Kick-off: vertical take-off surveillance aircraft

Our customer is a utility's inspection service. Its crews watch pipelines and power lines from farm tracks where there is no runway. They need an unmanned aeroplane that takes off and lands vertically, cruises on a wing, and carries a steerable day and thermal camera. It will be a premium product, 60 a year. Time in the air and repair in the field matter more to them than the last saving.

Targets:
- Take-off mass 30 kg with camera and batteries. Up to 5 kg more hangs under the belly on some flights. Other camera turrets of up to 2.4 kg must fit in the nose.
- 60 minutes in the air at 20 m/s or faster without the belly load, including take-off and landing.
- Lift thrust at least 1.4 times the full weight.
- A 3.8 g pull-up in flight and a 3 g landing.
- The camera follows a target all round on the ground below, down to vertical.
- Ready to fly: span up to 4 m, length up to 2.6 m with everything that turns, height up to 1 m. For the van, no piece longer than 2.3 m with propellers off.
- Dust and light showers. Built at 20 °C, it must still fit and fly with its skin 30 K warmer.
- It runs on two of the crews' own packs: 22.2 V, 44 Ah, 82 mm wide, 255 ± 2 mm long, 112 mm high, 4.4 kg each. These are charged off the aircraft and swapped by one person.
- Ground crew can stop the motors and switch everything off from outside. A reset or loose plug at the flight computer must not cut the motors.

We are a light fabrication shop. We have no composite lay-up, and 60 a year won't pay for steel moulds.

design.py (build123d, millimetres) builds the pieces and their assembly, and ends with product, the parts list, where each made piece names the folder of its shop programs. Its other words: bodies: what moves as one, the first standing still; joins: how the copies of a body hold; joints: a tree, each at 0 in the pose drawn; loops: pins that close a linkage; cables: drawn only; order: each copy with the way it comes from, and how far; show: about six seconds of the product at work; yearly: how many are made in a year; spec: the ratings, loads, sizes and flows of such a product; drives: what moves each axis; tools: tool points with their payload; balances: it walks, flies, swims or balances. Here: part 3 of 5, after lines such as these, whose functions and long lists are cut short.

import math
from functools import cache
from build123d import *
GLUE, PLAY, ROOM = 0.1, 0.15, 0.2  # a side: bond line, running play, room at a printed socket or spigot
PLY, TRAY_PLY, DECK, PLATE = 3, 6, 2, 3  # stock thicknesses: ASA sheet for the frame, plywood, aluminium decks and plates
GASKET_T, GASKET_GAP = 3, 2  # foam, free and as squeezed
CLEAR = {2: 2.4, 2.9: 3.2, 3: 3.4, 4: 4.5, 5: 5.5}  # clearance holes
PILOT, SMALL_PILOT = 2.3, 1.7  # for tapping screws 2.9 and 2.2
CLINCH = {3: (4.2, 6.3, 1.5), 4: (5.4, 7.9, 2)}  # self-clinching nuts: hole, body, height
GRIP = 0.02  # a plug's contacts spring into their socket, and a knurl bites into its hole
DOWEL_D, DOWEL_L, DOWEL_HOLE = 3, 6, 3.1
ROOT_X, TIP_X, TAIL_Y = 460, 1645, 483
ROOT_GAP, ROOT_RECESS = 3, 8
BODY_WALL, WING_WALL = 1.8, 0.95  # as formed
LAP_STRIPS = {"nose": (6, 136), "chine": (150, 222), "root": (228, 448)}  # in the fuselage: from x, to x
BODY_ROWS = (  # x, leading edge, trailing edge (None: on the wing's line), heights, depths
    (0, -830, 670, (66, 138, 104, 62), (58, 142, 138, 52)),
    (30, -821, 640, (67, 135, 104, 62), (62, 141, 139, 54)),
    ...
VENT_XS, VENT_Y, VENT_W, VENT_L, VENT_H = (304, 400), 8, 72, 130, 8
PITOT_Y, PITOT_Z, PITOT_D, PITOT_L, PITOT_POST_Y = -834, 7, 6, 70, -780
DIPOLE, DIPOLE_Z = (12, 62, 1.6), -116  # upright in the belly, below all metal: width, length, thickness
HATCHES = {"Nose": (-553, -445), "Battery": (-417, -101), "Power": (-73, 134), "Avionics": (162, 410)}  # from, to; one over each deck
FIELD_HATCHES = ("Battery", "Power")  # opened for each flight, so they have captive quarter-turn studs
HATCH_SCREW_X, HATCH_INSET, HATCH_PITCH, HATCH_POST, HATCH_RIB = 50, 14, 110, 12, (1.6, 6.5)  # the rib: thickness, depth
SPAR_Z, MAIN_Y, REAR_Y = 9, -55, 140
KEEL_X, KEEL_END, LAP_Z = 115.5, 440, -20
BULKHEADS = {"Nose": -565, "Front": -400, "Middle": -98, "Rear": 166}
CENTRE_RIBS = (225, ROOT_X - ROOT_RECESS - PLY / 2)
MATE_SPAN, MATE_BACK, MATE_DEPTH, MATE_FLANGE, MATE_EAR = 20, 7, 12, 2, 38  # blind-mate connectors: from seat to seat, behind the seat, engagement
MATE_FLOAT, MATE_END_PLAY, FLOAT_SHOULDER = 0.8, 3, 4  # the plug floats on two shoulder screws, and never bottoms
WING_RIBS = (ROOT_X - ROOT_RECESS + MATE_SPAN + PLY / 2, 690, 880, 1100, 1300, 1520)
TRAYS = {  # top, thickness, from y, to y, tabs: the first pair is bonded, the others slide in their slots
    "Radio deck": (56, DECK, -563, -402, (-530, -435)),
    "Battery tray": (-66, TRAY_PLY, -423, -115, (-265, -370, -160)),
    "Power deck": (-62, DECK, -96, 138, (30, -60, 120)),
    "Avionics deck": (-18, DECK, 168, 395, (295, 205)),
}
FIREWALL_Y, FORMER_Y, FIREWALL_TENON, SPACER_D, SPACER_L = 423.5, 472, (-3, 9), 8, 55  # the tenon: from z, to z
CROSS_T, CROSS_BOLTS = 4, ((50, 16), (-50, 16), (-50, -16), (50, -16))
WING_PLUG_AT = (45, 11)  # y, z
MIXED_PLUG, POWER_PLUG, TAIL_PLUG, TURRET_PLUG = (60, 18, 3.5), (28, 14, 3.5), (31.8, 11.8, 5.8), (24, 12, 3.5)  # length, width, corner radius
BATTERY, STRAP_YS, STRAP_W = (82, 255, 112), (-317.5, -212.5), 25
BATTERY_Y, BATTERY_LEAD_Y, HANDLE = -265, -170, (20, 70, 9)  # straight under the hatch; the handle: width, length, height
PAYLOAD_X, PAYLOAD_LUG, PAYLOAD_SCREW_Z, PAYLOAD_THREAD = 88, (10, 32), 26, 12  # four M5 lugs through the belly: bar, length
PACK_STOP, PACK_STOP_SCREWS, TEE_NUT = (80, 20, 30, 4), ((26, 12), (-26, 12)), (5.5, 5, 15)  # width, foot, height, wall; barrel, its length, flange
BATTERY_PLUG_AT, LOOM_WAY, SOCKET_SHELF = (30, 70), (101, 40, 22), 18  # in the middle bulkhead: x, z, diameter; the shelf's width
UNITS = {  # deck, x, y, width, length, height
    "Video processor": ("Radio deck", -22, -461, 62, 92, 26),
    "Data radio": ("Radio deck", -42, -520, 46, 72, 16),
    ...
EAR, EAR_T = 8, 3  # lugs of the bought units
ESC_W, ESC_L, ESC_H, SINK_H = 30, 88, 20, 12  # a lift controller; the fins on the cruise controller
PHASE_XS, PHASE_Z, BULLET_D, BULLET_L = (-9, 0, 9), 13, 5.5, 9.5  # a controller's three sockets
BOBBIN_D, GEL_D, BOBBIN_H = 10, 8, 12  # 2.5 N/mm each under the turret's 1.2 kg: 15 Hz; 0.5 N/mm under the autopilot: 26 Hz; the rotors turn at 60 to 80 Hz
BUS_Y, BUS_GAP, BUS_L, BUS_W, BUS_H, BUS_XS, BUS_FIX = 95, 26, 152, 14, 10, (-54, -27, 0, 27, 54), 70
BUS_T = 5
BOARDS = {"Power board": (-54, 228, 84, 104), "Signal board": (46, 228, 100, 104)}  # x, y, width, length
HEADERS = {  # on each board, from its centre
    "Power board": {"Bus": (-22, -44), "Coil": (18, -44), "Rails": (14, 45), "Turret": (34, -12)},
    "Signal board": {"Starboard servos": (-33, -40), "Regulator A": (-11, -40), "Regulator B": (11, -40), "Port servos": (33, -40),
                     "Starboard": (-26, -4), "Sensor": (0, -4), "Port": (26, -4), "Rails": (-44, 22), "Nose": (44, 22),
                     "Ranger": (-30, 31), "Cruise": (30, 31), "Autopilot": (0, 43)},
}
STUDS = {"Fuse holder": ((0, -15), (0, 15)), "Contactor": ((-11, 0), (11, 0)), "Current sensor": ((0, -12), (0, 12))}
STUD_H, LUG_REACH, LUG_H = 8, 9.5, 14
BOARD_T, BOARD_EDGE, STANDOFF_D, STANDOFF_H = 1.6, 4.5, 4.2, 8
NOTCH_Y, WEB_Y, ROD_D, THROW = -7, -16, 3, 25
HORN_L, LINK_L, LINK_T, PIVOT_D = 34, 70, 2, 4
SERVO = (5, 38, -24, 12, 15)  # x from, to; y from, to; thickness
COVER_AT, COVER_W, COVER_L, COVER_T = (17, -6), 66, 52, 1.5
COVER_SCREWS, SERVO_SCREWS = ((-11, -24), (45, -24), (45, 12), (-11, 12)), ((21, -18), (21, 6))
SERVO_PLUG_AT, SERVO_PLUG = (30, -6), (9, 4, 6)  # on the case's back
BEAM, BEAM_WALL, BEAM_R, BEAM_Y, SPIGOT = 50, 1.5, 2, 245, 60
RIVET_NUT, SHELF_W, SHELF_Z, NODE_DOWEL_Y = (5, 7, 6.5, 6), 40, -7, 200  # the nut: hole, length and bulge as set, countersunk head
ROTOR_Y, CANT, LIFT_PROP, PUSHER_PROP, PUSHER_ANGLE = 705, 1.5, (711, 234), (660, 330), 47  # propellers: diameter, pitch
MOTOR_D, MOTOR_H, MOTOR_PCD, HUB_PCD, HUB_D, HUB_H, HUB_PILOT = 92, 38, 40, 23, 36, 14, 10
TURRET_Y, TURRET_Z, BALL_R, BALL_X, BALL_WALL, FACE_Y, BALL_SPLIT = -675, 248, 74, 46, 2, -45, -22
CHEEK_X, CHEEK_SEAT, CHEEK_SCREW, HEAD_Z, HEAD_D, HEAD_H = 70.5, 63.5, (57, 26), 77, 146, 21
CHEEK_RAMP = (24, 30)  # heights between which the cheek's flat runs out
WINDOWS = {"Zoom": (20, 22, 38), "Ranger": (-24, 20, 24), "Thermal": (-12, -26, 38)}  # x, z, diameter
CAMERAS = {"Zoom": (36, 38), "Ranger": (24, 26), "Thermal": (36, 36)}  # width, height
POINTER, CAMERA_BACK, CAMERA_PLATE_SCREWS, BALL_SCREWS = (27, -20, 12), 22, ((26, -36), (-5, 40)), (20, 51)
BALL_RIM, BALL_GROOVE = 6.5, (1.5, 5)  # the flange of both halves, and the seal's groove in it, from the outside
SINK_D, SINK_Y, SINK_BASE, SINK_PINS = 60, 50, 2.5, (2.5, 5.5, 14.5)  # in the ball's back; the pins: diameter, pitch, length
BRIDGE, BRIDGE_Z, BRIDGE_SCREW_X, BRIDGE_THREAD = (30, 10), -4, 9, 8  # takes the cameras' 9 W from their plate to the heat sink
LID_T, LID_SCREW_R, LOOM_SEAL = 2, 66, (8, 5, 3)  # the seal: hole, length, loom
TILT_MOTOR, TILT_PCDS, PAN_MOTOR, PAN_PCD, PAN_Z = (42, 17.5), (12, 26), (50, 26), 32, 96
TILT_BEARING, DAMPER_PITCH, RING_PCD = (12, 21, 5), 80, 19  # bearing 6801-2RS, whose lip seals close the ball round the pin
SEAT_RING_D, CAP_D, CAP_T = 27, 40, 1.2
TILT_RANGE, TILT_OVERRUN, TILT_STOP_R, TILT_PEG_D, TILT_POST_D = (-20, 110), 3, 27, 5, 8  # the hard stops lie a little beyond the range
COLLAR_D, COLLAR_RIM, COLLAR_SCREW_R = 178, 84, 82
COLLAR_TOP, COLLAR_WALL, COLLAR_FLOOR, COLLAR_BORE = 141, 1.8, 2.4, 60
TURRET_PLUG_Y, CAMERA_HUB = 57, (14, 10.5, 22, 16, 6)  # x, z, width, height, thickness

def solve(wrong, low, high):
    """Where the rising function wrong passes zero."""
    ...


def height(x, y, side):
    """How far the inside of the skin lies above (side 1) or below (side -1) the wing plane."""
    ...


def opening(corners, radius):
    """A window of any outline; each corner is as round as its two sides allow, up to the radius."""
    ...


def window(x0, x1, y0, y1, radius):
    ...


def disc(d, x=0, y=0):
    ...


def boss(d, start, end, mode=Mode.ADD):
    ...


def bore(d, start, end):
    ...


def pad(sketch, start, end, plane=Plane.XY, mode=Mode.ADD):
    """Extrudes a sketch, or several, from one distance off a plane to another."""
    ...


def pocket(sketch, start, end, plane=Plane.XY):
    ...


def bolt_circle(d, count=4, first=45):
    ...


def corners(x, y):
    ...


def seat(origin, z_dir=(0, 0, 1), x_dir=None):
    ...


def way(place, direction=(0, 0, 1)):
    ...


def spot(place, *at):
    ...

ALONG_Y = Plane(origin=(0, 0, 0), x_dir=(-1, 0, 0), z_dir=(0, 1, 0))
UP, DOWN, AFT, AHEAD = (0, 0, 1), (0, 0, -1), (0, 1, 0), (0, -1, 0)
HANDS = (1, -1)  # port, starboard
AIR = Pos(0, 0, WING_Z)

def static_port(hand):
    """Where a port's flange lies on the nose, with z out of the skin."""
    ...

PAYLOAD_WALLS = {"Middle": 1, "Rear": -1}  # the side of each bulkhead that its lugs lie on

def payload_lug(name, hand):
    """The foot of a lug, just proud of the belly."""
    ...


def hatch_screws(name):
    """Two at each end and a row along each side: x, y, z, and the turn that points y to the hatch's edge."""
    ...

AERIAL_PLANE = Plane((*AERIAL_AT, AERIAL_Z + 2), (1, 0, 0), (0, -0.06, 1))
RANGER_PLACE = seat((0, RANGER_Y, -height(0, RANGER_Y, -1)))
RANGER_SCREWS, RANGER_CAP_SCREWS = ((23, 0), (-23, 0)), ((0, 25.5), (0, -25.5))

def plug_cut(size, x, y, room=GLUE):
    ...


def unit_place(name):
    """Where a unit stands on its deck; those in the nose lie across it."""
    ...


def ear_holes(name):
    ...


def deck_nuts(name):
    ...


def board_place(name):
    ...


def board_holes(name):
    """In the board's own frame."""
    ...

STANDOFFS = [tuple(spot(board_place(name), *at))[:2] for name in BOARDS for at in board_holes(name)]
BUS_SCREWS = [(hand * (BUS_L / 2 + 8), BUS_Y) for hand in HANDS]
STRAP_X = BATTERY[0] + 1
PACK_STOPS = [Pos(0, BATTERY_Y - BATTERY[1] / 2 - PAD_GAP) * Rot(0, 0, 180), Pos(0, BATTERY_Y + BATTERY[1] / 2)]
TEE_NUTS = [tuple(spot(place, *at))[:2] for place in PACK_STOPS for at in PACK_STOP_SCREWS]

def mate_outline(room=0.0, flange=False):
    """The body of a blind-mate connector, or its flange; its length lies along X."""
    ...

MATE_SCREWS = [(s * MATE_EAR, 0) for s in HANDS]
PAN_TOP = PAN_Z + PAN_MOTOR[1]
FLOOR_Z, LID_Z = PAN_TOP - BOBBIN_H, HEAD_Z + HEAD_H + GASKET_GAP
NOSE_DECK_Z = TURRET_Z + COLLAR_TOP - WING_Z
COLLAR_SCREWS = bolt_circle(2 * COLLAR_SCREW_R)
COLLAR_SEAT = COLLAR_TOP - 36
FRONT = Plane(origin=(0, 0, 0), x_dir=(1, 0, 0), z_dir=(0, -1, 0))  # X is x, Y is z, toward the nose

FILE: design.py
def make_nose_deck():
    back, sunk = BULKHEADS["Nose"] - PLY / 2 - GLUE, GLUE - NOSE_DECK_Z
    edge = lambda x: solve(lambda y: height(x + GLUE, y - GLUE, -1) - sunk, BODY_ROWS[0][1], back + 60)
    half = solve(lambda x: edge(x) - back, 0, CENTRE_RIBS[0])
    line = [(x, edge(x)) for x in (half * math.sin(i * math.pi / 28) for i in range(15))]
    with BuildPart() as deck:
        with BuildSketch():
            with BuildLine():
                rim = Spline(*[(-x, y) for x, y in line[:0:-1]], *line)
                Line(rim @ 0, rim @ 1)
            make_face()
            with Locations((0, TURRET_Y)):
                Circle(73, mode=Mode.SUBTRACT)
            add([opening([(hand * x, y) for x, y in ((36, back - 10), (124, back - 10), (98, back - 88), (72, back - 44))], 8) for hand in HANDS], mode=Mode.SUBTRACT)
            add(window(-28, 28, PITOT_POST_Y + 7, TURRET_Y - 82, 6), mode=Mode.SUBTRACT)
        extrude(amount=DECK / 2, both=True)
        with Locations([(x, TURRET_Y + y) for x, y in COLLAR_SCREWS]):
            Hole(CLINCH[3][0] / 2)
    return deck.part


def make_collar():
    """Shrouds the turret, and comes off the nose with it. Its floor roofs the head and bears the dampers; the damped plate can't pass through it."""
    r, under = COLLAR_D / 2, FLOOR_Z - COLLAR_FLOOR
    inside, hole = r - COLLAR_WALL, COLLAR_BORE / 2
    length, width, radius = (TURRET_PLUG[0] / 2 + ROOM, TURRET_PLUG[1] / 2 + ROOM, TURRET_PLUG[2])
    with BuildPart() as collar:
        with BuildSketch(Plane.XZ):
            Polygon((inside, 40), (r, 40), (r, COLLAR_TOP), (inside, COLLAR_TOP), (inside, FLOOR_Z), (hole, FLOOR_Z), (hole, under), (inside, under), align=None)
        revolve(axis=Axis.Z)
        pad([disc(11.4, *at) for at in COLLAR_SCREWS], COLLAR_SEAT, COLLAR_TOP)
        pad(window(-length - 5, length + 5, TURRET_PLUG_Y - width - 4, r, 3) & disc(COLLAR_D - 1), COLLAR_TOP - 4, COLLAR_TOP)
        pocket(Face(Wire.make_polygon([(-100, COLLAR_RIM), (-10, COLLAR_RIM), (100, COLLAR_RIM - 26), (100, 0), (-100, 0)][::-1])), -r - 1, r + 1, Plane.YZ)
        pocket([disc(CLEAR[3], *at) for at in (*COLLAR_SCREWS, *corners(DAMPER_PITCH / 2, DAMPER_PITCH / 2))], COLLAR_SEAT, COLLAR_TOP)
        pocket(window(-length, length, TURRET_PLUG_Y - width, TURRET_PLUG_Y + width, radius), COLLAR_TOP - 4, COLLAR_TOP)
    return collar.part


def make_damped_plate():
    with BuildPart() as plate:
        with BuildSketch():
            Circle(PAN_MOTOR[0] / 2)
            for angle in (45, 135):
                SlotCenterToCenter(DAMPER_PITCH * math.sqrt(2), 14, rotation=angle)
            Circle(6.5, mode=Mode.SUBTRACT)
        extrude(amount=PLATE / 2, both=True)
        with Locations(corners(DAMPER_PITCH / 2, DAMPER_PITCH / 2)):
            Hole(3 / 2)
        with Locations(bolt_circle(PAN_PCD)):
            Hole(CLEAR[3] / 2)
        with Locations(bolt_circle(RING_PCD, 2, 0)):
            Hole(2 / 2)
    return plate.part


def make_gimbal_motor(size, pcd, screw, hollow, rotor):
    """The stator (from z = 0) or the bell (up to the motor's height) of a gimbal motor."""
    d, high = size
    with BuildPart() as motor:
        if rotor:
            boss(d, (0, 0, 6), (0, 0, high))
            chamfer(motor.edges().sort_by(Axis.Z)[-1], 1)
            bore(d - 5, (0, 0, 6), (0, 0, high - 5))
            if hollow:
                boss(hollow + 2, (0, 0, 1), (0, 0, high - 5))
        else:
            boss(d, (0, 0, 0), (0, 0, 5.8))
            boss(d - 5.2, (0, 0, 5.8), (0, 0, high - 5.1))
        if hollow:
            bore(hollow + (0 if rotor else 2.1), (0, 0, 0), (0, 0, high))
        pocket([disc(screw, *at) for at in bolt_circle(pcd)], *((high - 4.5, high) if rotor else (0, 5)))
    return motor.part


def make_slip_ring():
    with BuildPart() as ring:
        boss(24, (0, 0, 0), (0, 0, 2))
        boss(12.4, (0, 0, -20), (0, 0, 2))
        bore(6.1, (0, 0, -20), (0, 0, -8))
        pocket([disc(CLEAR[2], *at) for at in bolt_circle(RING_PCD, 2, 0)], 0, 2)
    return ring.part


def make_slip_ring_rotor():
    with BuildPart() as rotor:
        boss(6, (0, 0, PAN_Z - 4 - PAN_TOP - PLATE), (0, 0, -8.1))
    return rotor.part


GIMBAL_BOARD = (0, 48, 26, 40, 8)  # x, y, width, length, height; lies across the head
GIMBAL_SEAT = HEAD_Z + 10
GIMBAL_BOARD_SCREWS = [(hand * (GIMBAL_BOARD[3] + EAR) / 2, GIMBAL_BOARD[1]) for hand in HANDS]
LID_SCREWS = bolt_circle(2 * LID_SCREW_R)


def make_turret_head():
    floor = HEAD_Z + 3
    with BuildPart() as head:
        boss(HEAD_D, (0, 0, HEAD_Z), (0, 0, HEAD_Z + HEAD_H))
        chamfer(head.edges().sort_by(Axis.Z)[0], 1)
        bore(HEAD_D - 3, (0, 0, floor), (0, 0, HEAD_Z + HEAD_H))
        boss(PAN_MOTOR[0] - 6, (0, 0, floor), (0, 0, PAN_Z))
        pocket(window(-6, 6, -30, 30, 1), floor, PAN_Z - 4)
        bore(6 + 2 * GLUE, (0, 0, floor), (0, 0, PAN_Z))
        pocket([disc(CLEAR[3], *at) for at in (*bolt_circle(PAN_PCD), *corners(*CHEEK_SCREW))], HEAD_Z, PAN_Z)
        pocket([disc(6.4, *at) for at in bolt_circle(PAN_PCD)], HEAD_Z, PAN_Z - 4)
        pocket([disc(LOOM_SEAL[0], hand * CHEEK_SCREW[0], 0) for hand in HANDS], HEAD_Z, floor)
        pad([disc(7, *at) for at in LID_SCREWS], floor, LID_Z)
        pocket([disc(PILOT, *at) for at in LID_SCREWS], LID_Z - 10, LID_Z)
        for x, y in GIMBAL_BOARD_SCREWS:
            boss(8, (x, y, floor), (x, y, GIMBAL_SEAT))
            bore(PILOT, (x, y, floor - 1), (x, y, GIMBAL_SEAT))
    return head.part


def make_head_lid():
    """Its skirt hangs over the head's rim; its underside is z = 0."""
    with BuildPart() as lid:
        boss(HEAD_D + 3, (0, 0, -5), (0, 0, LID_T))
        chamfer(lid.edges().sort_by(Axis.Z)[-1], 0.6)
        bore(HEAD_D + 3 * ROOM, (0, 0, -5), (0, 0, 0))
        pocket([disc(PAN_MOTOR[0] + 3 * ROOM), *(disc(CLEAR[2.9], *at) for at in LID_SCREWS)], 0, LID_T)
    return lid.part


def make_gasket(outer, inner, holes=()):
    """Closed-cell foam, at its free thickness."""
    with BuildPart() as gasket:
        with BuildSketch():
            Circle(outer / 2)
            Circle(inner / 2, mode=Mode.SUBTRACT)
            for at in holes:
                add(disc(6.6, *at), mode=Mode.SUBTRACT)
        extrude(amount=GASKET_T / 2, both=True)
    return gasket.part


def make_head_gasket():
    """Lies on the head's rim, and hugs the pan motor's stator and the screw posts."""
    return make_gasket(HEAD_D, PAN_MOTOR[0] - 0.8, LID_SCREWS)


def make_sink_gasket():
    return make_gasket(SINK_D, SINK_D - 18)


def make_loom_seal():
    hole, length, loom = LOOM_SEAL
    with BuildPart() as seal:
        boss(hole + 1, (0, 0, 0), (0, 0, length))
        chamfer(seal.edges().filter_by(GeomType.CIRCLE), 0.7)
        Hole(loom / 2)
    return seal.part


def on_stop_circle(angle):
    """The y and z of a tilt stop, this far round from straight down."""
    return TILT_STOP_R * math.sin(math.radians(angle)), -TILT_STOP_R * math.cos(math.radians(angle))


def make_cheek():
    """One arm of the fork, open toward the ball; its two posts stop the ball's peg."""
    def bullet(r, top):
        arc = Edge.make_three_point_arc((r, 0, 0), (r * math.sqrt(0.5), 0, -r * math.sqrt(0.5)), (0, 0, -r))
        rest = Wire.make_polygon([(0, 0, -r), (0, 0, top), (r, 0, top), (r, 0, 0)], close=False)
        return Solid.revolve(Face(Wire([arc, *rest.edges()])), 180, Axis.Z).rotate(Axis.Z, -90)

    inner = BALL_X + 1
    swing = (TILT_RANGE[1] - TILT_RANGE[0]) / 2 + TILT_OVERRUN + 2 * math.degrees(math.asin((TILT_PEG_D + TILT_POST_D) / 4 / TILT_STOP_R))
    with BuildPart(mode=Mode.PRIVATE) as hollow:  # it leaves the posts, and a full wall behind the flat
        add(bullet(BALL_R - BALL_WALL, HEAD_Z - 9))
        pocket(window(-BALL_R, BALL_R, -BALL_R, CHEEK_RAMP[1], 1), CHEEK_X - BALL_WALL, BALL_R, Plane.YZ)
        pocket([disc(TILT_POST_D, *on_stop_circle(s * swing)) for s in HANDS], inner + 1, BALL_R, Plane.YZ)
    with BuildPart() as cheek:
        add(bullet(BALL_R, HEAD_Z))
        add(hollow.part, mode=Mode.SUBTRACT)
        boss(TILT_MOTOR[0] + 2, (CHEEK_SEAT, 0, 0), (CHEEK_X, 0, 0))
        with BuildSketch(Plane.XZ):
            Polygon((inner, -BALL_R), (CHEEK_X, -BALL_R), (CHEEK_X, CHEEK_RAMP[0]), (BALL_R + 1, CHEEK_RAMP[1]), (BALL_R + 1, HEAD_Z), (inner, HEAD_Z), align=None)
        extrude(amount=BALL_R, both=True, mode=Mode.INTERSECT)
        bore(CAP_D, (CHEEK_X - CAP_T, 0, 0), (BALL_R, 0, 0))
        pocket(disc(CAP_D - 4) - disc(7), CHEEK_SEAT + 3, BALL_R, Plane.YZ)
        pocket([disc(SMALL_PILOT), *(disc(CLEAR[3], *at) for at in bolt_circle(TILT_PCDS[1]))], CHEEK_SEAT, BALL_R, Plane.YZ)
        pocket([disc(10, CHEEK_SCREW[0], 0), *(disc(PILOT, CHEEK_SCREW[0], s * CHEEK_SCREW[1]) for s in HANDS)], HEAD_Z - 10, HEAD_Z)
    return cheek.part


def make_cheek_cap():
    with BuildPart() as cap:
        boss(CAP_D - 2 * ROOM, (0, 0, 0), (0, 0, CAP_T))
        Hole(CLEAR[2] / 2)
    return cap.part


PIN_SEAT, JOURNAL_R = CHEEK_SEAT - BALL_X, (TILT_BEARING[0] + 0.01) / 2  # k5 for the bearing
PIN_PROFILE = [(17, 0), (17, 5), (7.25, 5), (7.25, PIN_SEAT), (JOURNAL_R, PIN_SEAT), (JOURNAL_R, PIN_SEAT + 4.7), (JOURNAL_R - 0.5, PIN_SEAT + 5.2)]
PIN_BORE, PIN_CROSS = LOOM_SEAL[0], (6, 10.5)  # the leads enter by a cross hole: diameter, height


def make_tilt_pin():
    with BuildPart() as pin:
        with BuildSketch(Plane.XZ):
            Polygon((PIN_BORE / 2, 0), *PIN_PROFILE, (PIN_BORE / 2, PIN_PROFILE[-1][1]), align=None)
        revolve(axis=Axis.Z)
        with Locations(bolt_circle(TILT_PCDS[1])):
            Hole(3 / 2)
        bore(PIN_CROSS[0], (0, 0, PIN_CROSS[1]), (20, 0, PIN_CROSS[1]))
    return pin.part


def make_cable_bush():
    with BuildPart() as bush:
        boss(PIN_CROSS[0] + 0.4, (0, 0, 0), (0, 0, 4.5))
        Hole(2.3)
    return bush.part


def make_bearing_ring(inner, outer):
    with BuildPart() as ring:
        with BuildSketch():
            Circle(outer / 2)
            Circle(inner / 2, mode=Mode.SUBTRACT)
        extrude(amount=TILT_BEARING[2])
    return ring.part


SEAT_BORE = TILT_BEARING[1] + 0.02  # H7


def make_seat_ring():
    """The tilt bearing's reamed seat, bonded into the ball."""
    with BuildPart() as ring:
        with BuildSketch():
            Circle(SEAT_RING_D / 2)
        extrude(amount=TILT_BEARING[2] / 2, both=True)
        Hole(SEAT_BORE / 2)
    return ring.part


def ball(wall):
    """The camera ball, with its flat sides and face."""
    side = BALL_X - 1.5 * wall
    return Solid.make_sphere(BALL_R - wall, Plane.YZ) & Solid.make_box(2 * side, 200, 200, Plane((-side, FACE_Y + 2 * wall, -100)))


def ball_rim(inset):
    """The outline in which the ball's halves meet, this far in from the outside."""
    return disc(2 * (math.sqrt(BALL_R ** 2 - BALL_SPLIT ** 2) - inset)) & Face(Wire.make_rect(2 * (BALL_X - inset), 2 * BALL_R))


BRIDGE_SCREWS = [(s * BRIDGE_SCREW_X, BRIDGE_Z) for s in HANDS]

def make_ball_shell():
    """Its flange has the seal's groove; the heat sink lies in the well in its back."""
    well = SINK_Y - GASKET_GAP
    with BuildPart(mode=Mode.PRIVATE) as inside:
        pad(disc(2 * BALL_R) - ball_rim(BALL_RIM), BALL_SPLIT, BALL_SPLIT + GASKET_GAP + 1.5, ALONG_Y)
        pad([window(x - 4, x + 4, *sorted((z - math.copysign(4, z), math.copysign(BALL_R, z))), 1) for x, z in corners(*BALL_SCREWS)], BALL_SPLIT, BALL_SPLIT + 11, ALONG_Y)
        pad(disc(SINK_D + 6), well - BALL_WALL, BALL_R, ALONG_Y)
        for x, z in CAMERA_PLATE_SCREWS:
            boss(8, (x, CAMERA_BACK + DECK, z), (x, BALL_R, z))
        add(ball(BALL_WALL / 2), mode=Mode.INTERSECT)
    with BuildPart() as shell:
        add(ball(0))
        add(ball(BALL_WALL), mode=Mode.SUBTRACT)
        split(bisect_by=ALONG_Y.offset(BALL_SPLIT))
        add(inside.part)
        pocket(ball_rim(BALL_GROOVE[0]) - ball_rim(BALL_GROOVE[1]), BALL_SPLIT, BALL_SPLIT + GASKET_GAP, ALONG_Y)
        pocket(disc(SINK_D + 2), well, BALL_R, ALONG_Y)
        pocket(plug_cut(BRIDGE, 0, BRIDGE_Z, 1), well - BALL_WALL, well, ALONG_Y)
        pad(disc(TILT_PEG_D, *on_stop_circle(-sum(TILT_RANGE) / 2)), -BALL_X - 6, -BALL_X, Plane.YZ)
        boss(SEAT_RING_D + 6, (-BALL_X, 0, 0), (TILT_BEARING[2] + 1.5 - BALL_X, 0, 0))
        bore(SEAT_RING_D + 2 * ROOM, (-BALL_X, 0, 0), (TILT_BEARING[2] - BALL_X, 0, 0))
        bore(TILT_BEARING[1] - 2, (-BALL_X, 0, 0), (0, 0, 0))
        pocket([disc(CLEAR[2], *at) for at in bolt_circle(TILT_PCDS[0])], 0, BALL_X, Plane.YZ)
        pocket([disc(PILOT, *at) for at in corners(*BALL_SCREWS)], BALL_SPLIT, BALL_SPLIT + 11, ALONG_Y)
        for x, z in CAMERA_PLATE_SCREWS:
            bore(PILOT, (x, CAMERA_BACK, z), (x, CAMERA_BACK + 12, z))
    return shell.part


def make_ball_seal():
    """Foam cord at its free thickness; the face squeezes it by a third."""
    middle = sum(BALL_GROOVE) / 2
    with BuildPart() as seal:
        pad(ball_rim(middle - GASKET_T / 2) - ball_rim(middle + GASKET_T / 2), BALL_SPLIT + GASKET_GAP - GASKET_T, BALL_SPLIT + GASKET_GAP, ALONG_Y)
    return seal.part


def make_ball_face():
    """Its flange presses the seal, and two lips lead it into the shell."""
    lip = BALL_X - BALL_RIM - ROOM
    with BuildPart(mode=Mode.PRIVATE) as flange:
        pad(disc(2 * BALL_R) - ball_rim(BALL_RIM + ROOM + 1.2), BALL_SPLIT - 2, BALL_SPLIT, ALONG_Y)
        add(ball(BALL_WALL / 2), mode=Mode.INTERSECT)
    with BuildPart() as face:
        add(ball(0))
        add(ball(BALL_WALL), mode=Mode.SUBTRACT)
        split(bisect_by=ALONG_Y.offset(BALL_SPLIT), keep=Keep.BOTTOM)
        add(flange.part)
        pad([window(*sorted((s * lip, s * (lip - 1.2))), -BALL_SCREWS[1] + 6, BALL_SCREWS[1] - 6, 0.5) for s in HANDS], BALL_SPLIT, BALL_SPLIT + 3, ALONG_Y)
        pad([disc(9, *at) for at in corners(*BALL_SCREWS)], FACE_Y + 3, BALL_SPLIT, ALONG_Y)
        pocket([disc(6.2, *at) for at in corners(*BALL_SCREWS)], FACE_Y, BALL_SPLIT - 5, ALONG_Y)
        pocket([disc(CLEAR[2.9], *at) for at in corners(*BALL_SCREWS)], FACE_Y, BALL_SPLIT, ALONG_Y)
        pocket([disc(d + 2 * ROOM, x, z) for x, z, d in WINDOWS.values()], -FACE_Y - 2.5, -FACE_Y, FRONT)
        pocket([*(disc(d - 4, x, z) for x, z, d in WINDOWS.values()), disc(POINTER[2] + 2 * ROOM, *POINTER[:2])], -FACE_Y - 6, -FACE_Y, FRONT)
    return face.part


BRIDGE_L = SINK_Y - CAMERA_BACK - DECK


def make_heat_bridge():
    with BuildPart() as bridge:
        Box(*BRIDGE, BRIDGE_L, align=(Align.CENTER, Align.CENTER, Align.MIN))
        for d, depth in ((3, BRIDGE_THREAD), (2.5, BRIDGE_THREAD + 1.5)):
            for start in (0, BRIDGE_L - depth):
                pocket([disc(d, x) for x, _ in BRIDGE_SCREWS], start, start + depth)
    return bridge.part


def make_heat_sink():
    d, pitch, length = SINK_PINS
    grid = [(i * pitch, j * pitch) for i in range(-5, 6) for j in range(-5, 6)]
    pins = [at for at in grid if math.hypot(*at) < SINK_D / 2 - d / 2 - 0.5 and min(math.dist(at, hole) for hole in BRIDGE_SCREWS) > 4.5]
    with BuildPart() as sink:
        boss(SINK_D, (0, 0, 0), (0, 0, SINK_BASE))
        pad([disc(d, *at) for at in pins], SINK_BASE, SINK_BASE + length)
        pocket([disc(CLEAR[3], *at) for at in BRIDGE_SCREWS], 0, SINK_BASE)
    return sink.part


def camera_screws(name):
    x, z, _ = WINDOWS[name]
    return [(x + s * (CAMERAS[name][0] / 2 - 6), z) for s in HANDS]


def make_camera_plate():
    with BuildPart() as plate:
        with BuildSketch():
            RectangleRounded(77, 92, 14)
            with Locations((-25, 0), (25, -12)):
                SlotOverall(18, 9, mode=Mode.SUBTRACT)
        extrude(amount=DECK / 2, both=True)
        with Locations([*CAMERA_PLATE_SCREWS, *BRIDGE_SCREWS, *(at for name in CAMERAS for at in camera_screws(name))]):
            Hole(CLEAR[3] / 2)
    return plate.part


def make_camera(name):
    """Its back is z = 0, its lens looks along z."""
    width, high = CAMERAS[name]
    length = CAMERA_BACK - FACE_Y - 6
    with BuildPart() as camera:
        pad(window(-width / 2, width / 2, -high / 2, high / 2, 3), 0, length - 22)
        boss(min(width, high) - 2, (0, 0, length - 22), (0, 0, length))
        bore(min(width, high) - 8, (0, 0, length - 2), (0, 0, length))
        pocket([disc(3, s * (width / 2 - 6)) for s in HANDS], 0, 6)
    return camera.part


def make_camera_hub():
    """Tilts with the cameras: it holds the turret's gyro, and gathers their leads into one."""
    _, _, width, high, thickness = CAMERA_HUB
    with BuildPart() as hub:
        pad(window(-width / 2, width / 2, -high / 2, high / 2, 2), 0, thickness)
    return hub.part


def make_round(d, high):
    """A window or a small module that is bought as a plain round."""
    with BuildPart() as part:
        boss(d, (0, 0, 0), (0, 0, high))
    return part.part


# ---------------------------------------------------------------- electrics and standard parts
def make_unit(width, length, high, lugs=(0,), studs=()):
    """A boxed unit with a lug at each end, and power studs on top."""
    with BuildPart() as unit:
        pad(window(-width / 2, width / 2, -length / 2, length / 2, 20 if width == length == high else 3), 0, high)
        chamfer(unit.edges().group_by(Axis.Z)[-1], 1)
        pad([window(x - 5, x + 5, -length / 2 - EAR, length / 2 + EAR, 3) for x in lugs], 0, EAR_T)
        pocket([disc(CLEAR[3], x, s * (length + EAR) / 2) for x in lugs for s in HANDS], 0, EAR_T)
        for x, y in studs:
            with BuildSketch(Plane((x, y, high))):
                RegularPolygon(5, 6, major_radius=False)
            extrude(amount=5)
            boss(6, (x, y, high), (x, y, high + STUD_H))
    return unit.part


def make_controller(width, length, high, sink=0):
    """A speed controller with three sockets in its far end; sink is the height of its fins and fan."""
    with BuildPart() as controller:
        add(make_unit(width, length, high))
        for x in PHASE_XS:
            bore(BULLET_D, (x, length / 2 - BULLET_L - 0.5, PHASE_Z), (x, length / 2, PHASE_Z))
        if sink:
            with BuildSketch(Plane((0, 7, high))):
                with GridLocations(5, 1, 8, 1):
                    Rectangle(1.5, length - 18)
                Rectangle(30, 30)
                Circle(14, mode=Mode.SUBTRACT)
                Circle(6)
            extrude(amount=sink)
    return controller.part


def make_motor_plug():
    """One pole, slim enough to be drawn through the boom's grommet."""
    with BuildPart() as plug:
        boss(BULLET_D + 1.5, (0, 0, 0), (0, 0, BULLET_L))
        boss(BULLET_D + 2 * GRIP, (0, 0, -BULLET_L), (0, 0, 0))
    return plug.part


def make_bus_base():
    with BuildPart() as base:
        pad(window(-BUS_L / 2 - 14, BUS_L / 2 + 14, -8, 8, 4), 0, EAR_T)
        pad(window(-BUS_L / 2 - 1, BUS_L / 2 + 1, -(BUS_GAP + BUS_W) / 2 - 1, (BUS_GAP + BUS_W) / 2 + 1, 3), 0, BUS_H)
        pad(window(-BUS_L / 2, BUS_L / 2, -1.5, 1.5, 1), BUS_H, BUS_H + BUS_T + 6)
        pocket([window(BUS_XS[0] - 8, BUS_XS[-1] + 8, y - 4.5, y + 4.5, 4) for y in (-BUS_GAP / 2, BUS_GAP / 2)], 1.5, BUS_H)
        pocket([disc(PILOT, *at) for at in corners(BUS_FIX, BUS_GAP / 2)], 1.2, BUS_H)
        pocket([disc(CLEAR[3], x) for x, _ in BUS_SCREWS], 0, EAR_T)
    return base.part


def make_bus_bar():
    with BuildPart() as bar:
        with BuildSketch():
            RectangleRounded(BUS_L, BUS_W, 2)
        extrude(amount=BUS_T / 2, both=True)
        with Locations([(x, 0) for x in BUS_XS]):
            Hole(5 / 2)
        with GridLocations(2 * BUS_FIX, 1, 2, 1):
            Hole(CLEAR[3] / 2)
    return bar.part


def make_cable_lug():
    with BuildPart() as lug:
        pad(window(-5, 5, -5, LUG_REACH + 4.5, 4), 0, 1)
        boss(9, (0, LUG_REACH, 1), (0, LUG_REACH, LUG_H))
        bore(5.3, (0, 0, 0), (0, 0, 1))
    return lug.part


def make_board(name):
    with BuildPart() as board:
        with BuildSketch():
            RectangleRounded(*BOARDS[name][2:], 3)
        extrude(amount=BOARD_T)
        with Locations(board_holes(name)):
            Hole(3.2 / 2)
    return board.part


def make_socket(size):
    x, y, radius = size[0] / 2, size[1] / 2, size[2]
    with BuildPart() as socket:
        pad(window(-x, x, -y, y, radius), -17, 0)
        pocket(window(3 - x, x - 3, 3 - y, y - 3, 1.5), -8, 0)
    return socket.part


def make_plug(size):
    x, y, radius = size[0] / 2, size[1] / 2, size[2]
    with BuildPart() as plug:
        pad(window(-x, x, -y, y, radius), 0.5, 16)
        pad(window(3 - GRIP - x, x - 3 + GRIP, 3 - GRIP - y, y - 3 + GRIP, 1.5), -7.5, 0.5)
    return plug.part


def mate_nose(grow):
    x, y = (size / 2 - 3 + grow for size in MIXED_PLUG[:2])
    return window(-x, x, -y, y, 1.5 + grow)


def make_mate_socket():
    """The fixed half of a blind-mate connector; its flange is screwed down on z = 0."""
    with BuildPart() as socket:
        pad(mate_outline(), -MATE_BACK, MATE_DEPTH)
        pad(mate_outline(flange=True), 0, MATE_FLANGE)
        pocket([disc(CLEAR[3], *at) for at in MATE_SCREWS], 0, MATE_FLANGE)
        pocket(mate_nose(0), -MATE_END_PLAY, MATE_DEPTH)
        loft([Plane.XY.offset(MATE_DEPTH - 1.5 + grow) * mate_nose(grow) for grow in (0, 1.5)], mode=Mode.SUBTRACT)
    return socket.part


def make_mate_plug():
    """The floating half, drawn on its socket's seat."""
    with BuildPart() as plug:
        pad(mate_nose(GRIP), 0, MATE_SPAN)
        chamfer(plug.faces().sort_by(Axis.Z)[0].edges(), 1)
        pad(mate_outline(), MATE_SPAN, MATE_SPAN + MATE_BACK - 1)
        pad(mate_outline(flange=True), MATE_SPAN - MATE_FLANGE, MATE_SPAN)
        pocket([disc(FLOAT_SHOULDER + 2 * MATE_FLOAT, *at) for at in MATE_SCREWS], 0, MATE_SPAN)
    return plug.part


def make_float_screw():
    """Its shoulder seats on z = 0, and leaves the plug's flange free under its head."""
    under = MATE_FLANGE + 2 * PLAY
    with BuildPart() as screw:
        boss(9, (0, 0, under), (0, 0, under + 2))
        boss(FLOAT_SHOULDER, (0, 0, 0), (0, 0, under))
        boss(3, (0, 0, -4), (0, 0, 0))
        with BuildSketch(Plane.XY.offset(under + 2)):
            RegularPolygon(1, 6, major_radius=False)
        extrude(amount=-1.5, mode=Mode.SUBTRACT)
    return screw.part


def make_battery():
    width, length, high = BATTERY
    with BuildPart() as battery:
        Box(width, length, high, align=(Align.CENTER, Align.CENTER, Align.MIN))
        fillet(battery.edges(), 4)
        with BuildSketch(Plane.YZ):
            with Locations((0, high)):
                RectangleRounded(HANDLE[1], 2 * HANDLE[2], 7)
                RectangleRounded(HANDLE[1] - 4, 2 * HANDLE[2] - 4, 5, mode=Mode.SUBTRACT)
        extrude(amount=HANDLE[0] / 2, both=True)
    return battery.part


def make_strap():
    loop = lambda grow: window(-STRAP_X + 0.5 - grow, STRAP_X - 0.5 + grow, -TRAY_PLY - grow, BATTERY[2] + grow, 0.5 + grow)
    with BuildPart() as strap:
        pad(loop(1.5) - loop(0), -STRAP_W / 2, STRAP_W / 2, FRONT)
    return strap.part


def make_bobbin(d):
    """Its stud points down from z = 0; its top is tapped."""
    with BuildPart() as bobbin:
        boss(d, (0, 0, 0), (0, 0, BOBBIN_H))
        boss(3, (0, 0, -4), (0, 0, 0))
        bore(3, (0, 0, BOBBIN_H - 5), (0, 0, BOBBIN_H))
    return bobbin.part


def make_bush(d, low, high, hole=3):
    """An insert, a standoff or a spacer."""
    with BuildPart() as bush:
        boss(d, (0, 0, low), (0, 0, high))
        Hole(hole / 2)
    return bush.part


def make_rivet_nut():
    """As set: its shank has bulged over the inside of the beam's wall."""
    hole, length, bulge, head = RIVET_NUT
    with BuildPart() as nut:
        boss(hole, (0, 0, 0), (0, 0, length))
        add(Solid.make_cone(head / 2, hole / 2, (head - hole) / 2))
        boss(bulge, (0, 0, BEAM_WALL), (0, 0, BEAM_WALL + 1))
        Hole(3 / 2)
    return nut.part


def make_flanged_nut(barrel, length, flange, thread):
    """Pressed in from behind a panel, so that a screw draws its flange tighter."""
    with BuildPart() as nut:
        boss(flange, (0, 0, -1), (0, 0, 0))
        boss(barrel + 2 * GRIP, (0, 0, 0), (0, 0, length))  # the knurl or prongs that bite into the panel are left undrawn
        Hole(thread / 2)
    return nut.part


def make_dowel():
    with BuildPart() as dowel:
        boss(DOWEL_D, (0, 0, 0), (0, 0, DOWEL_L))
        chamfer(dowel.edges().filter_by(GeomType.CIRCLE), 0.3)
    return dowel.part


def make_clinch_nut(d):
    shank, body, high = CLINCH[d]
    with BuildPart() as nut:
        boss(shank, (0, 0, -0.9), (0, 0, 0))
        boss(body, (0, 0, 0), (0, 0, high))
        Hole(d / 2)
    return nut.part


HEADS = {  # diameter, height, key
    "ISO4762 M2": (3.8, 2, 1.5), "ISO4762 M3": (5.5, 3, 2.5), "ISO4762 M4": (7, 4, 3), "ISO4762 M5": (8.5, 5, 4),
    "ISO7380 M3": (5.7, 1.65, 2), "ISO7380 M4": (7.6, 2.2, 2.5), "ISO7380 M5": (9.5, 2.75, 3), "TAPPING 2.9": (5.5, 2.4, 2), "TAPPING 2.2": (4.2, 1.8, 1.5),
}
SCREWS = {
    "Hatch screw": "ISO7380 M3x20", "Ranger screw": "TAPPING 2.9x9.5", "Unit screw": "ISO4762 M3x8", "Board screw": "ISO7380 M3x6",
    "Bar screw": "TAPPING 2.9x13", "Terminal screw": "ISO7380 M5x8", "Cross screw": "ISO4762 M4x65", "Motor screw": "ISO7380 M4x10",
    "Hub screw": "ISO4762 M3x22", "Lock screw": "ISO4762 M5x12", "Boom bolt": "ISO7380 M5x10", "Servo screw": "ISO7380 M3x6",
    "Cover screw": "TAPPING 2.9x9.5", "Controller screw": "ISO4762 M3x6", "Heat plate screw": "ISO7380 M3x12", "Leg screw": "ISO4762 M4x40",
    "Clamp screw": "ISO4762 M3x12", "Pinch screw": "ISO4762 M3x20", "Pod screw": "TAPPING 2.9x16", "Elbow screw": "ISO7380 M3x25", "Collar screw": "ISO4762 M3x40",
    "Damper screw": "ISO7380 M3x6", "Pan stator screw": "ISO4762 M3x8", "Pan rotor screw": "ISO7380 M3x6", "Slip ring screw": "ISO4762 M2x4",
    "Head screw": "TAPPING 2.9x9.5", "Cheek screw": "ISO7380 M3x6", "Tilt rotor screw": "ISO4762 M2x6", "Camera screw": "ISO7380 M3x6",
    "Ball screw": "TAPPING 2.9x13", "Camera plate screw": "TAPPING 2.9x9.5", "Gimbal board screw": "TAPPING 2.9x9.5",
    "Autopilot screw": "ISO4762 M3x6", "Ranger cap screw": "TAPPING 2.9x9.5", "Cap screw": "TAPPING 2.2x6.5", "Stop screw": "ISO4762 M4x10",
    "Rod screw": "TAPPING 2.9x9.5", "Socket screw": "ISO7380 M3x6", "Lug screw": "ISO7380 M4x12", "Lid screw": "TAPPING 2.9x9.5", "Bridge screw": "ISO7380 M3x8",
}


@cache
def make_screw(standard):
    kind, length = standard.split("x")
    head, high, key = HEADS[kind]
    with BuildPart() as screw:
        boss(head, (0, 0, 0), (0, 0, high))
        chamfer(screw.edges().sort_by(Axis.Z)[-1], high * (0.1 if "4762" in kind else 0.5))
        boss(float(kind.split()[1].lstrip("M")), (0, 0, -float(length)), (0, 0, 0))
        with BuildSketch(Plane.XY.offset(high)):
            RegularPolygon(key / 2, 6, major_radius=False)
        extrude(amount=-high / 2, mode=Mode.SUBTRACT)
    return screw.part


def make_lock_nut(d):
    flats, high = {3: (5.5, 4), 4: (7, 5)}[d]
    with BuildPart() as nut:
        with BuildSketch():
            RegularPolygon(flats / 2, 6, major_radius=False)
        extrude(amount=0.8 * d)
        boss(flats - 0.4, (0, 0, 0), (0, 0, high))
        Hole(d / 2)
    return nut.part


# ---------------------------------------------------------------- where the pieces sit, what joins them, and their order
FRAME = "airframe"
AT, BODIES, JOINS, JOINTS, LOOPS, DRIVES, CABLES = {}, {FRAME: []}, [], [], [], [], []
LENGTHWISE, CROSSWISE = Plane.YZ.location, FRONT.location  # how ribs and bulkheads stand
SIDES = {1: "Port", -1: "Starboard"}
TURRET = Pos(0, TURRET_Y, TURRET_Z)
MATE_X, SOCKET_BACK, PLUG_BACK = ROOT_X - ROOT_RECESS, -MATE_BACK, MATE_SPAN + MATE_BACK - 1  # the wing socket's seat; where leads leave a connector
CENTRE, SERVO_LEAD_Z = [(0, 0)], (SERVO[4] + SERVO_PLUG[2]) / 2
HARNESS = ((5.5, "black", 20), (5.5, "red", 7), (4.5, "red black", -7), (4.5, "grey", -20))  # diameter, cores and place in the wing and boom connectors
POINTER_L = 20
SERVO_LEAD, DATA_LEAD, THROTTLE_LEAD, PHASES, PAIR, LOOM = "orange red brown", "grey red black", "white black", "black black black", "red black", "grey"
BUS_LEAD, TURRET_LOOM = "red black yellow green", "red black " * 3 + "blue white " * 3  # a supply and a data pair; the slip ring's twelve ways


def numbers(vector):
    return [round(v, 5) for v in vector]


def put(name, *places, body=FRAME):
    """Places copies of a piece on a body, and gives their names."""
    before = len(AT.setdefault(name, []))
    AT[name] += places
    copies = [f"{name}-{before + n + 1}" for n in range(len(places))]
    BODIES.setdefault(body, []).extend(copies)
    return copies


def join(copies, *others, how="glue"):
    JOINS.extend([a, b, how] for a in copies for other in others for b in other)
    return copies


def step(copies, come=UP, travel=20):
    return {"put": copies, "from": numbers(come), "travel": travel}


def group(name, steps, come, travel):
    return [{"group": name, "steps": steps}, step(["@" + name], come, travel)]


def screw(name, place, spots, z=0.0, side=1, body=FRAME):
    """The step that drives screws whose heads bear at the height z of a place, from above it (side 1) or below."""
    places = [place * Pos(x, y, z) * Rot(90 - 90 * side, 0, 0) for x, y in spots]
    return step(put(name, *places, body=body), way(places[0]), float(SCREWS[name].split("x")[1]) + 5)


def clinched(sheet, nut, places, side=1):
    """The steps that press a sheet's nuts in, on the bench."""
    return [step(sheet), step(join(put(nut, *places), sheet, how="press"), way(places[0]) * side, 10)]


def mate_places(place, z, side=1):
    """The two fixings of a blind-mate connector, at the height z over its seat."""
    return [place * Pos(*at, z) * Rot(90 - 90 * side, 0, 0) for at in MATE_SCREWS]


def floating_plug(name, place):
    """The steps that hang a plug loosely on its two shoulder screws; it finds its socket when wing or boom is pushed home."""
    plug = put(f"{name} plug", place)
    join(plug, [plug[0].replace("plug", "socket")], how="press")  # plugged in by hand
    return [step(plug, -way(place), 30), step(put("Float screw", *mate_places(place, MATE_SPAN, -1)), -way(place), 10)]


def hinge(name, on, moves, at, axis, swing=None):
    JOINTS.append({"name": name, "type": "hinge", "on": on, "moves": moves, "at": numbers(at), "axis": numbers(axis), **({"range": swing} if swing else {})})


def drive(joint, by, rated, peak, speed):
    DRIVES.append({"joint": joint, "by": by, "rated": rated, "peak": peak, "speed": speed})


def cable(d, colours, place, *route, body=FRAME, onto=None, bends=0):
    """A lead of one core for each colour, in straight runs that are bent round the points of its route; its last bends may lie on another body."""
    points, colours = [spot(place, *p) for p in route], colours.split()
    core = d / (1 + 1 / math.sin(math.pi / len(colours))) if colours[1:] else d
    runs = [(b - a).normalized() for a, b in zip(points, points[1:])]
    aside = Plane(origin=points[0], z_dir=runs[0]).x_dir
    through = [(points[0], runs[0], aside)]
    for corner, before, after in zip(points[1:], runs, runs[1:]):
        angle = before.get_angle(after)
        back = 3.2 * min(d, 3.5 * core) * math.tan(math.radians(angle / 2))
        through.append((corner - before * back, before, aside))
        aside = aside.rotate(Axis((0, 0, 0), before.cross(after)), angle)
        through.append((corner + after * back, after, aside))
    through.append((points[-1], runs[-1], aside))
    for n, colour in enumerate(colours):
        lay = [[(onto or body) if i >= len(through) - 1 - 2 * bends else body, numbers(p + aside.rotate(Axis((0, 0, 0), run), 360 * n / len(colours)) * (d - core) / 2), numbers(run)]
               for i, (p, run, aside) in enumerate(through)]
        CABLES.append({"d": round(core, 1), "finish": f"{colour} rubber", "through": lay})


def control(name, flap, place, servo):
    """A control surface with its servo; gives the steps that bring the surface, and those that fit the servo and its link."""
    case, shaft, across = place * servo, place * Pos(servo.position), way(place, (1, 0, 0))
    arm, link, floor = f"{name} arm", f"{name} link", -SERVO[4] / 2 - COVER_T
    surface = put(flap, place, body=name)
    horn = join(put("Horn", place * LENGTHWISE, body=name), surface)
    unit = put("Servo case", case) + put("Servo arm", shaft, body=arm)
    eyes = [at * seat((-PLATE / 2, 0, -HORN_L), (-1, 0, 0)) for at in (shaft, place)]
    between = seat((eyes[0].position + eyes[1].position) / 2 - across * (PLAY + LINK_T / 2), across, eyes[1].position - eyes[0].position)
    hinge(f"{name} servo", FRAME, arm, shaft.position, across, [-THROW, THROW])
    hinge(link, arm, link, eyes[0].position, across, [-THROW, THROW])
    hinge(name, FRAME, name, place.position, across, [-THROW, THROW])
    LOOPS.append({"between": [link, name], "at": numbers(eyes[1].position), "axis": numbers(across)})
    drive(f"{name} servo", unit, 1.2, 2.5, 400)
    plug = join(put("Servo plug", case * Pos(*SERVO_PLUG_AT, SERVO[4] / 2)), unit[:1], how="press")  # plugged in by hand
    mount = [step(put("Wing servo cover" if flap == "Aileron" else "Tail servo cover", case * Pos(0, 0, floor + COVER_T / 2))), step(unit, way(place), 45),
             screw("Servo screw", case, SERVO_SCREWS, floor, -1), step(plug, way(case), 10)]
    return group(name, [step(surface), step(horn, -way(place), 20)], way(place, AFT), 110), [
        *group(f"{name} servo", mount, -way(case), 40), screw("Cover screw", case, COVER_SCREWS, floor, -1),
        step(put("Link", between, body=link), -way(place), 30),
        step(put("Pivot screw", eyes[0], body=arm) + put("Pivot screw", eyes[1], body=name), -across, 10)]


def servo_socket(case, side, reach=0):
    """Where a lead leaves a servo's plug, toward the front (side -1) or the back of the case."""
    return spot(case, SERVO_PLUG_AT[0], SERVO_PLUG_AT[1] + side * (SERVO_PLUG[1] / 2 + reach), SERVO_LEAD_Z)


def motor_plugs(place, controller):
    """The step that plugs a motor's three leads into the controller on this place."""
    plugs = put("Motor plug", *(place * seat((x, ESC_L / 2, PHASE_Z), AFT) for x in PHASE_XS))
    return step(join(plugs, controller, how="press"), way(place, AFT), 12)  # plugged in by hand


def rotor(name, base, propeller, angle, speed):
    """A motor on its base; gives the step that brings it, and those that fit its propeller."""
    spun = base * Rot(0, 0, angle)
    motor = put("Motor stator", base) + put("Motor bell", spun, body=name)
    hinge(name, FRAME, name, base.position, way(base))
    drive(name, motor, 3.2, 5.5, 6 * speed)
    return step(motor, way(base), 20), [
        step(put(propeller, spun * Pos(0, 0, MOTOR_H), body=name), way(base), 40),
        step(put("Hub plate", spun * Pos(0, 0, MOTOR_H + HUB_H + PLATE / 2), body=name), way(base), 30),
        screw("Hub screw", spun, bolt_circle(HUB_PCD), MOTOR_H + HUB_H + PLATE, body=name)]


def deck(name):
    return AIR * Pos(0, 0, TRAYS[name][0])


def unit_spot(name, dx=0, dy=0, dz=0):
    """A point above the middle of a unit's top, in the unit's own directions."""
    on, *_, high = UNITS[name]
    return tuple(spot(unit_place(name), dx, dy, TRAYS[on][0] + high + dz + BOBBIN_H * (name == "Autopilot")))


def stud(name, n):
    return unit_spot(name, *STUDS[name][n], STUD_H)


def lug(pole, n):
    """The mouth of a cable lug on the plus (pole -1, ahead) or the minus bar."""
    return BUS_XS[n], BUS_Y + pole * (BUS_GAP / 2 + LUG_REACH), TRAYS["Power deck"][0] + BUS_H + BUS_T + LUG_H


BOARD_Z = TRAYS["Avionics deck"][0] - DECK + STANDOFF_H


def header(board, name, dx=0):
    x, y = HEADERS[board][name]
    return tuple(spot(board_place(board), x + dx, y, BOARD_Z + BOARD_T))


def fit_electrics():
    steps = []
    for name, (on, *_) in UNITS.items():
        lift = BOBBIN_H * (name == "Autopilot")
        if lift:
            steps.append(step(put("Gel bobbin", *(deck(on) * Pos(*at) for at in ear_holes(name))), UP, 150))
        unit = put(name.split("-")[0], deck(on) * Pos(0, 0, lift) * unit_place(name))
        steps += [step(unit, UP, 200), screw("Autopilot screw" if lift else "Unit screw", deck(on), ear_holes(name), lift + EAR_T)]
        if name == "Cruise controller":
            steps.append(motor_plugs(deck(on) * unit_place(name), unit))
    bus = deck("Power deck") * Pos(0, BUS_Y, BUS_H + BUS_T)
    terminals = [(x, pole * BUS_GAP / 2) for pole in HANDS for x in BUS_XS if (pole, x) != (-1, BUS_XS[1])]
    steps += [
        step(put("Bus base", deck("Power deck") * Pos(0, BUS_Y)), UP, 200), screw("Unit screw", deck("Power deck"), BUS_SCREWS, EAR_T),
        step(put("Bus bar", *(bus * Pos(0, pole * BUS_GAP / 2, -BUS_T / 2) for pole in HANDS)), UP, 200),
        screw("Bar screw", bus, corners(BUS_FIX, BUS_GAP / 2)),
        step(put("Cable lug", *(bus * Pos(x, y) * Rot(0, 0, 180 * (y < 0)) for x, y in terminals)), UP, 200),
        screw("Terminal screw", bus, terminals, 1)]
    steps += [step(put(board, AIR * Pos(0, 0, BOARD_Z) * board_place(board)), UP, 150) for board in BOARDS]
    return [*steps, screw("Board screw", AIR, STANDOFFS, BOARD_Z + BOARD_T)]


def pack_stops():
    places = [deck("Battery tray") * place for place in PACK_STOPS]
    stops = put("Battery stop", *places)
    return [step(stops, UP, 40), *(screw("Stop screw", place, PACK_STOP_SCREWS, PACK_STOP[3]) for place in places), step(join(put("Pack pad", places[0]), stops[:1]), AFT, 20)]


def payload_lugs(walls):
    steps = []
    for name, side in PAYLOAD_WALLS.items():
        feet = [payload_lug(name, hand) for hand in HANDS]
        steps += [step(join(put("Payload lug", *(AIR * Pos(*foot) for foot in feet)), walls[name]), DOWN, 40),
                  screw("Lug screw", AIR * Pos(0, BULKHEADS[name], 0) * CROSSWISE, [(x, z + PAYLOAD_SCREW_Z) for x, _, z in feet], side * PLY / 2, side)]
    return steps


def wing_connector(hand):
    return AIR * seat((hand * MATE_X, *WING_PLUG_AT), (hand, 0, 0), AFT)


def build_fuselage():
    lower, upper = put("Lower shell", AIR), put("Upper shell", AIR)
    keels = put("Keel", *(AIR * Pos(hand * KEEL_X, 0, 0) * LENGTHWISE for hand in HANDS))
    trays = {name: join(put(name, deck(name) * Pos(0, 0, -row[1] / 2)), keels) for name, row in TRAYS.items()}
    walls = {name: join(put(f"{name} bulkhead", AIR * Pos(0, y, 0) * CROSSWISE), keels, lower, upper) for name, y in BULKHEADS.items()}
    ribs = [join(put(name, *(AIR * Pos(hand * x, 0, 0) * LENGTHWISE for hand in HANDS)), lower, upper) for name, x in zip(("Centre rib", "Root rib"), CENTRE_RIBS)]
    sockets = [join(put(name, AIR * seat((-ROOT_X, y, SPAR_Z), (1, 0, 0), UP)), keels[:1]) for name, y in (("Main socket", MAIN_Y), ("Rear socket", REAR_Y))]
    join(keels + lower, upper)
    join(keels, lower)
    join(ribs[0], walls["Middle"], walls["Rear"])
    standoffs = join(put("Standoff", *(AIR * Pos(*at, BOARD_Z - STANDOFF_H) for at in STANDOFFS)), trays["Avionics deck"], how="press")
    tee_nuts = join(put("Tee nut", *(deck("Battery tray") * Pos(*at, -TRAY_PLY) for at in TEE_NUTS)), trays["Battery tray"], how="press")
    stern = AIR * Pos(0, FIREWALL_Y, 0) * CROSSWISE
    firewall = join(put("Firewall", stern), keels, trays["Avionics deck"], lower, upper)
    steps = [step(keels[:1]), *group("battery tray", [step(trays["Battery tray"]), step(tee_nuts, DOWN, 15), *pack_stops()], (-1, 0, 0), 20)]
    for name in ("Radio deck", "Power deck", "Avionics deck"):
        nuts = [deck(name) * Pos(*at, -DECK) * Rot(180, 0, 0) for at in deck_nuts(name)]
        more = []
        if name == "Avionics deck":
            more = [step(standoffs, DOWN, 15), *group("firewall", clinched(firewall, "Firewall nut", [stern * Pos(*at, PLATE / 2) for at in CROSS_BOLTS]), AFT, 20)]
        steps += group(name.lower(), [*clinched(trays[name], "Deck nut", nuts), *more], (-1, 0, 0), 20)
    steps += [step(keels[1:], (-1, 0, 0), 20), step(walls["Nose"], AHEAD, 20)]
    steps += [step(walls["Front"] + walls["Middle"] + walls["Rear"], DOWN, 260), *payload_lugs(walls), *fit_electrics(), step(sum(sockets, []), (1, 0, 0), 2 * ROOT_X)]
    for n, hand in enumerate(HANDS):
        place, out = wing_connector(hand), (hand, 0, 0)
        steps += [step([ribs[0][n]], out, 260), *group(f"{SIDES[hand]} root rib", clinched([ribs[1][n]], "Panel nut", mate_places(place, -PLY), -1), out, 20),
                  step(put("Wing socket", place), out, 30), screw("Socket screw", place, MATE_SCREWS, MATE_FLANGE)]
    shelf_at = Pos(0, BULKHEADS["Middle"] + (PLY + SOCKET_SHELF) / 2 + GLUE, BATTERY_PLUG_AT[1] - (POWER_PLUG[1] + PLY) / 2 - GLUE)
    shelf = join(put("Socket shelf", AIR * shelf_at), walls["Middle"], keels)
    steps += [step(shelf, UP, 60), step(join(put("Battery socket", *BATTERY_PLUGS), walls["Middle"], shelf), AHEAD, 30),
              step(join(put("Dipole", AIR * Pos(0, DIPOLE_Y, DIPOLE_Z) * CROSSWISE), walls["Middle"]), AHEAD, 10)]
    steps.append(step(lower, DOWN, 300))
    nose_deck = join(put("Nose deck", AIR * Pos(0, 0, NOSE_DECK_Z + DECK / 2)), lower, walls["Nose"])
    steps += group("nose deck", clinched(nose_deck, "Deck nut", [AIR * Pos(x, TURRET_Y + y, NOSE_DECK_Z + DECK) for x, y in COLLAR_SCREWS]), UP, 150)
    steps.append(step(join(put("Tail former", AIR * Pos(0, FORMER_Y, 0) * CROSSWISE), lower, upper), UP, 100))
    steps += [step(join(put(f"{side} {name} strip", AIR), lower, upper), UP, 60) for side in SIDES.values() for name in LAP_STRIPS]
    post = join(put("Pitot post", AIR * Pos(0, PITOT_POST_Y, PITOT_Z) * CROSSWISE), nose_deck)
    top = [step(upper), *(step(join(put("Static port", port), upper), way(port), 15) for port in (AIR * static_port(hand) for hand in HANDS))]
    for name in HATCHES:
        ledge = join(put(f"{name} ledge", AIR), upper)
        nut, come = ("Stud catch", DOWN) if name in FIELD_HATCHES else ("Insert", UP)
        nuts = join(put(nut, *(AIR * Pos(x, y, z - HATCH_POST) for x, y, z, _ in hatch_screws(name))), ledge, how="press")  # inserts are melted in with a hot tip
        top += [step(ledge, DOWN, 150), step(nuts, come, 20), step(join(put(f"{name} seal", AIR), ledge), UP, 60)]
    steps += [step(post, UP, 50), *group("upper shell", top, UP, 200), step(join(put("Pitot", AIR * Pos(0, PITOT_Y, PITOT_Z) * CROSSWISE), post), AHEAD, 80)]
    for x in (hand * x for hand in HANDS for x in VENT_XS):
        low = max(height(x + dx, VENT_Y + dy, -1) for dx, dy in corners(VENT_W / 2, VENT_L / 2)) + BODY_WALL
        steps.append(step(join(put("Vent grille", AIR * Pos(x, VENT_Y, -low)), lower), DOWN, 20))
    cover, ranger = join(put("Aerial cover", AIR), lower), AIR * RANGER_PLACE
    steps += group("aerial", [step(cover), step(join(put("Aerial", AIR * AERIAL_PLANE.offset(1.2 + GLUE).location), cover))], DOWN, 30)
    cap = [step(put("Ranger cap", ranger)), step(put("Ranger", ranger * Pos(0, 0, -5)), UP, 20), screw("Ranger screw", ranger, RANGER_SCREWS, -2.5)]
    steps += [step(join(put("Ranger housing", ranger), lower), DOWN, 50), *group("ranger", cap, DOWN, 50)]
    return [*steps, screw("Ranger cap screw", ranger, RANGER_CAP_SCREWS, -11.5, -1)]


BATTERY_PLUGS = [AIR * Pos(hand * BATTERY_PLUG_AT[0], BULKHEADS["Middle"] - PLY / 2, BATTERY_PLUG_AT[1]) * CROSSWISE for hand in HANDS]
DIPOLE_Y = BULKHEADS["Middle"] - PLY / 2 - GLUE
PUSHER_Y = FIREWALL_Y + PLATE / 2 + SPACER_L + CROSS_T


def build_pusher():
    base = AIR * seat((0, PUSHER_Y, 0), AFT, (-1, 0, 0))
    spacers = join(put("Motor spacer", *(base * Pos(*at, -CROSS_T - SPACER_L) for at in CROSS_BOLTS)), ["Tail former-1"])
    motor, propeller = rotor("pusher", base, "Pusher propeller", -90 + PUSHER_ANGLE, 4800)
    mount = [step(put("Motor cross", base * Pos(0, 0, -CROSS_T / 2))), motor, screw("Motor screw", base, bolt_circle(MOTOR_PCD), -CROSS_T, -1)]
    return [step(spacers, AFT, SPACER_L + 5), *group("cruise motor", mount, AFT, 30), screw("Cross screw", base, CROSS_BOLTS)], propeller

def servo_lead(hand, n, case):
    """From the wing's plug through the ribs, with a loop over the servo that lets this out of its bay."""
    start, y = WING_PLUG_AT[0] + (27, -27)[n], (64, -14)[n]
    loop = [spot(case, *at, SERVO_LEAD_Z) for at in ((42, -58), (42, -36), (-36, -36), (-36, -19))]
    cable(2.5, SERVO_LEAD, AIR, (hand * (MATE_X + PLUG_BACK), start, WING_PLUG_AT[1] + 5), (hand * 540, start, 22), (hand * 610, y, 23), (hand * 700, y, 21),
          (hand * WING_RIBS[2 + 2 * n], y, 11), *loop, servo_socket(case, -1, 11), servo_socket(case, -1))
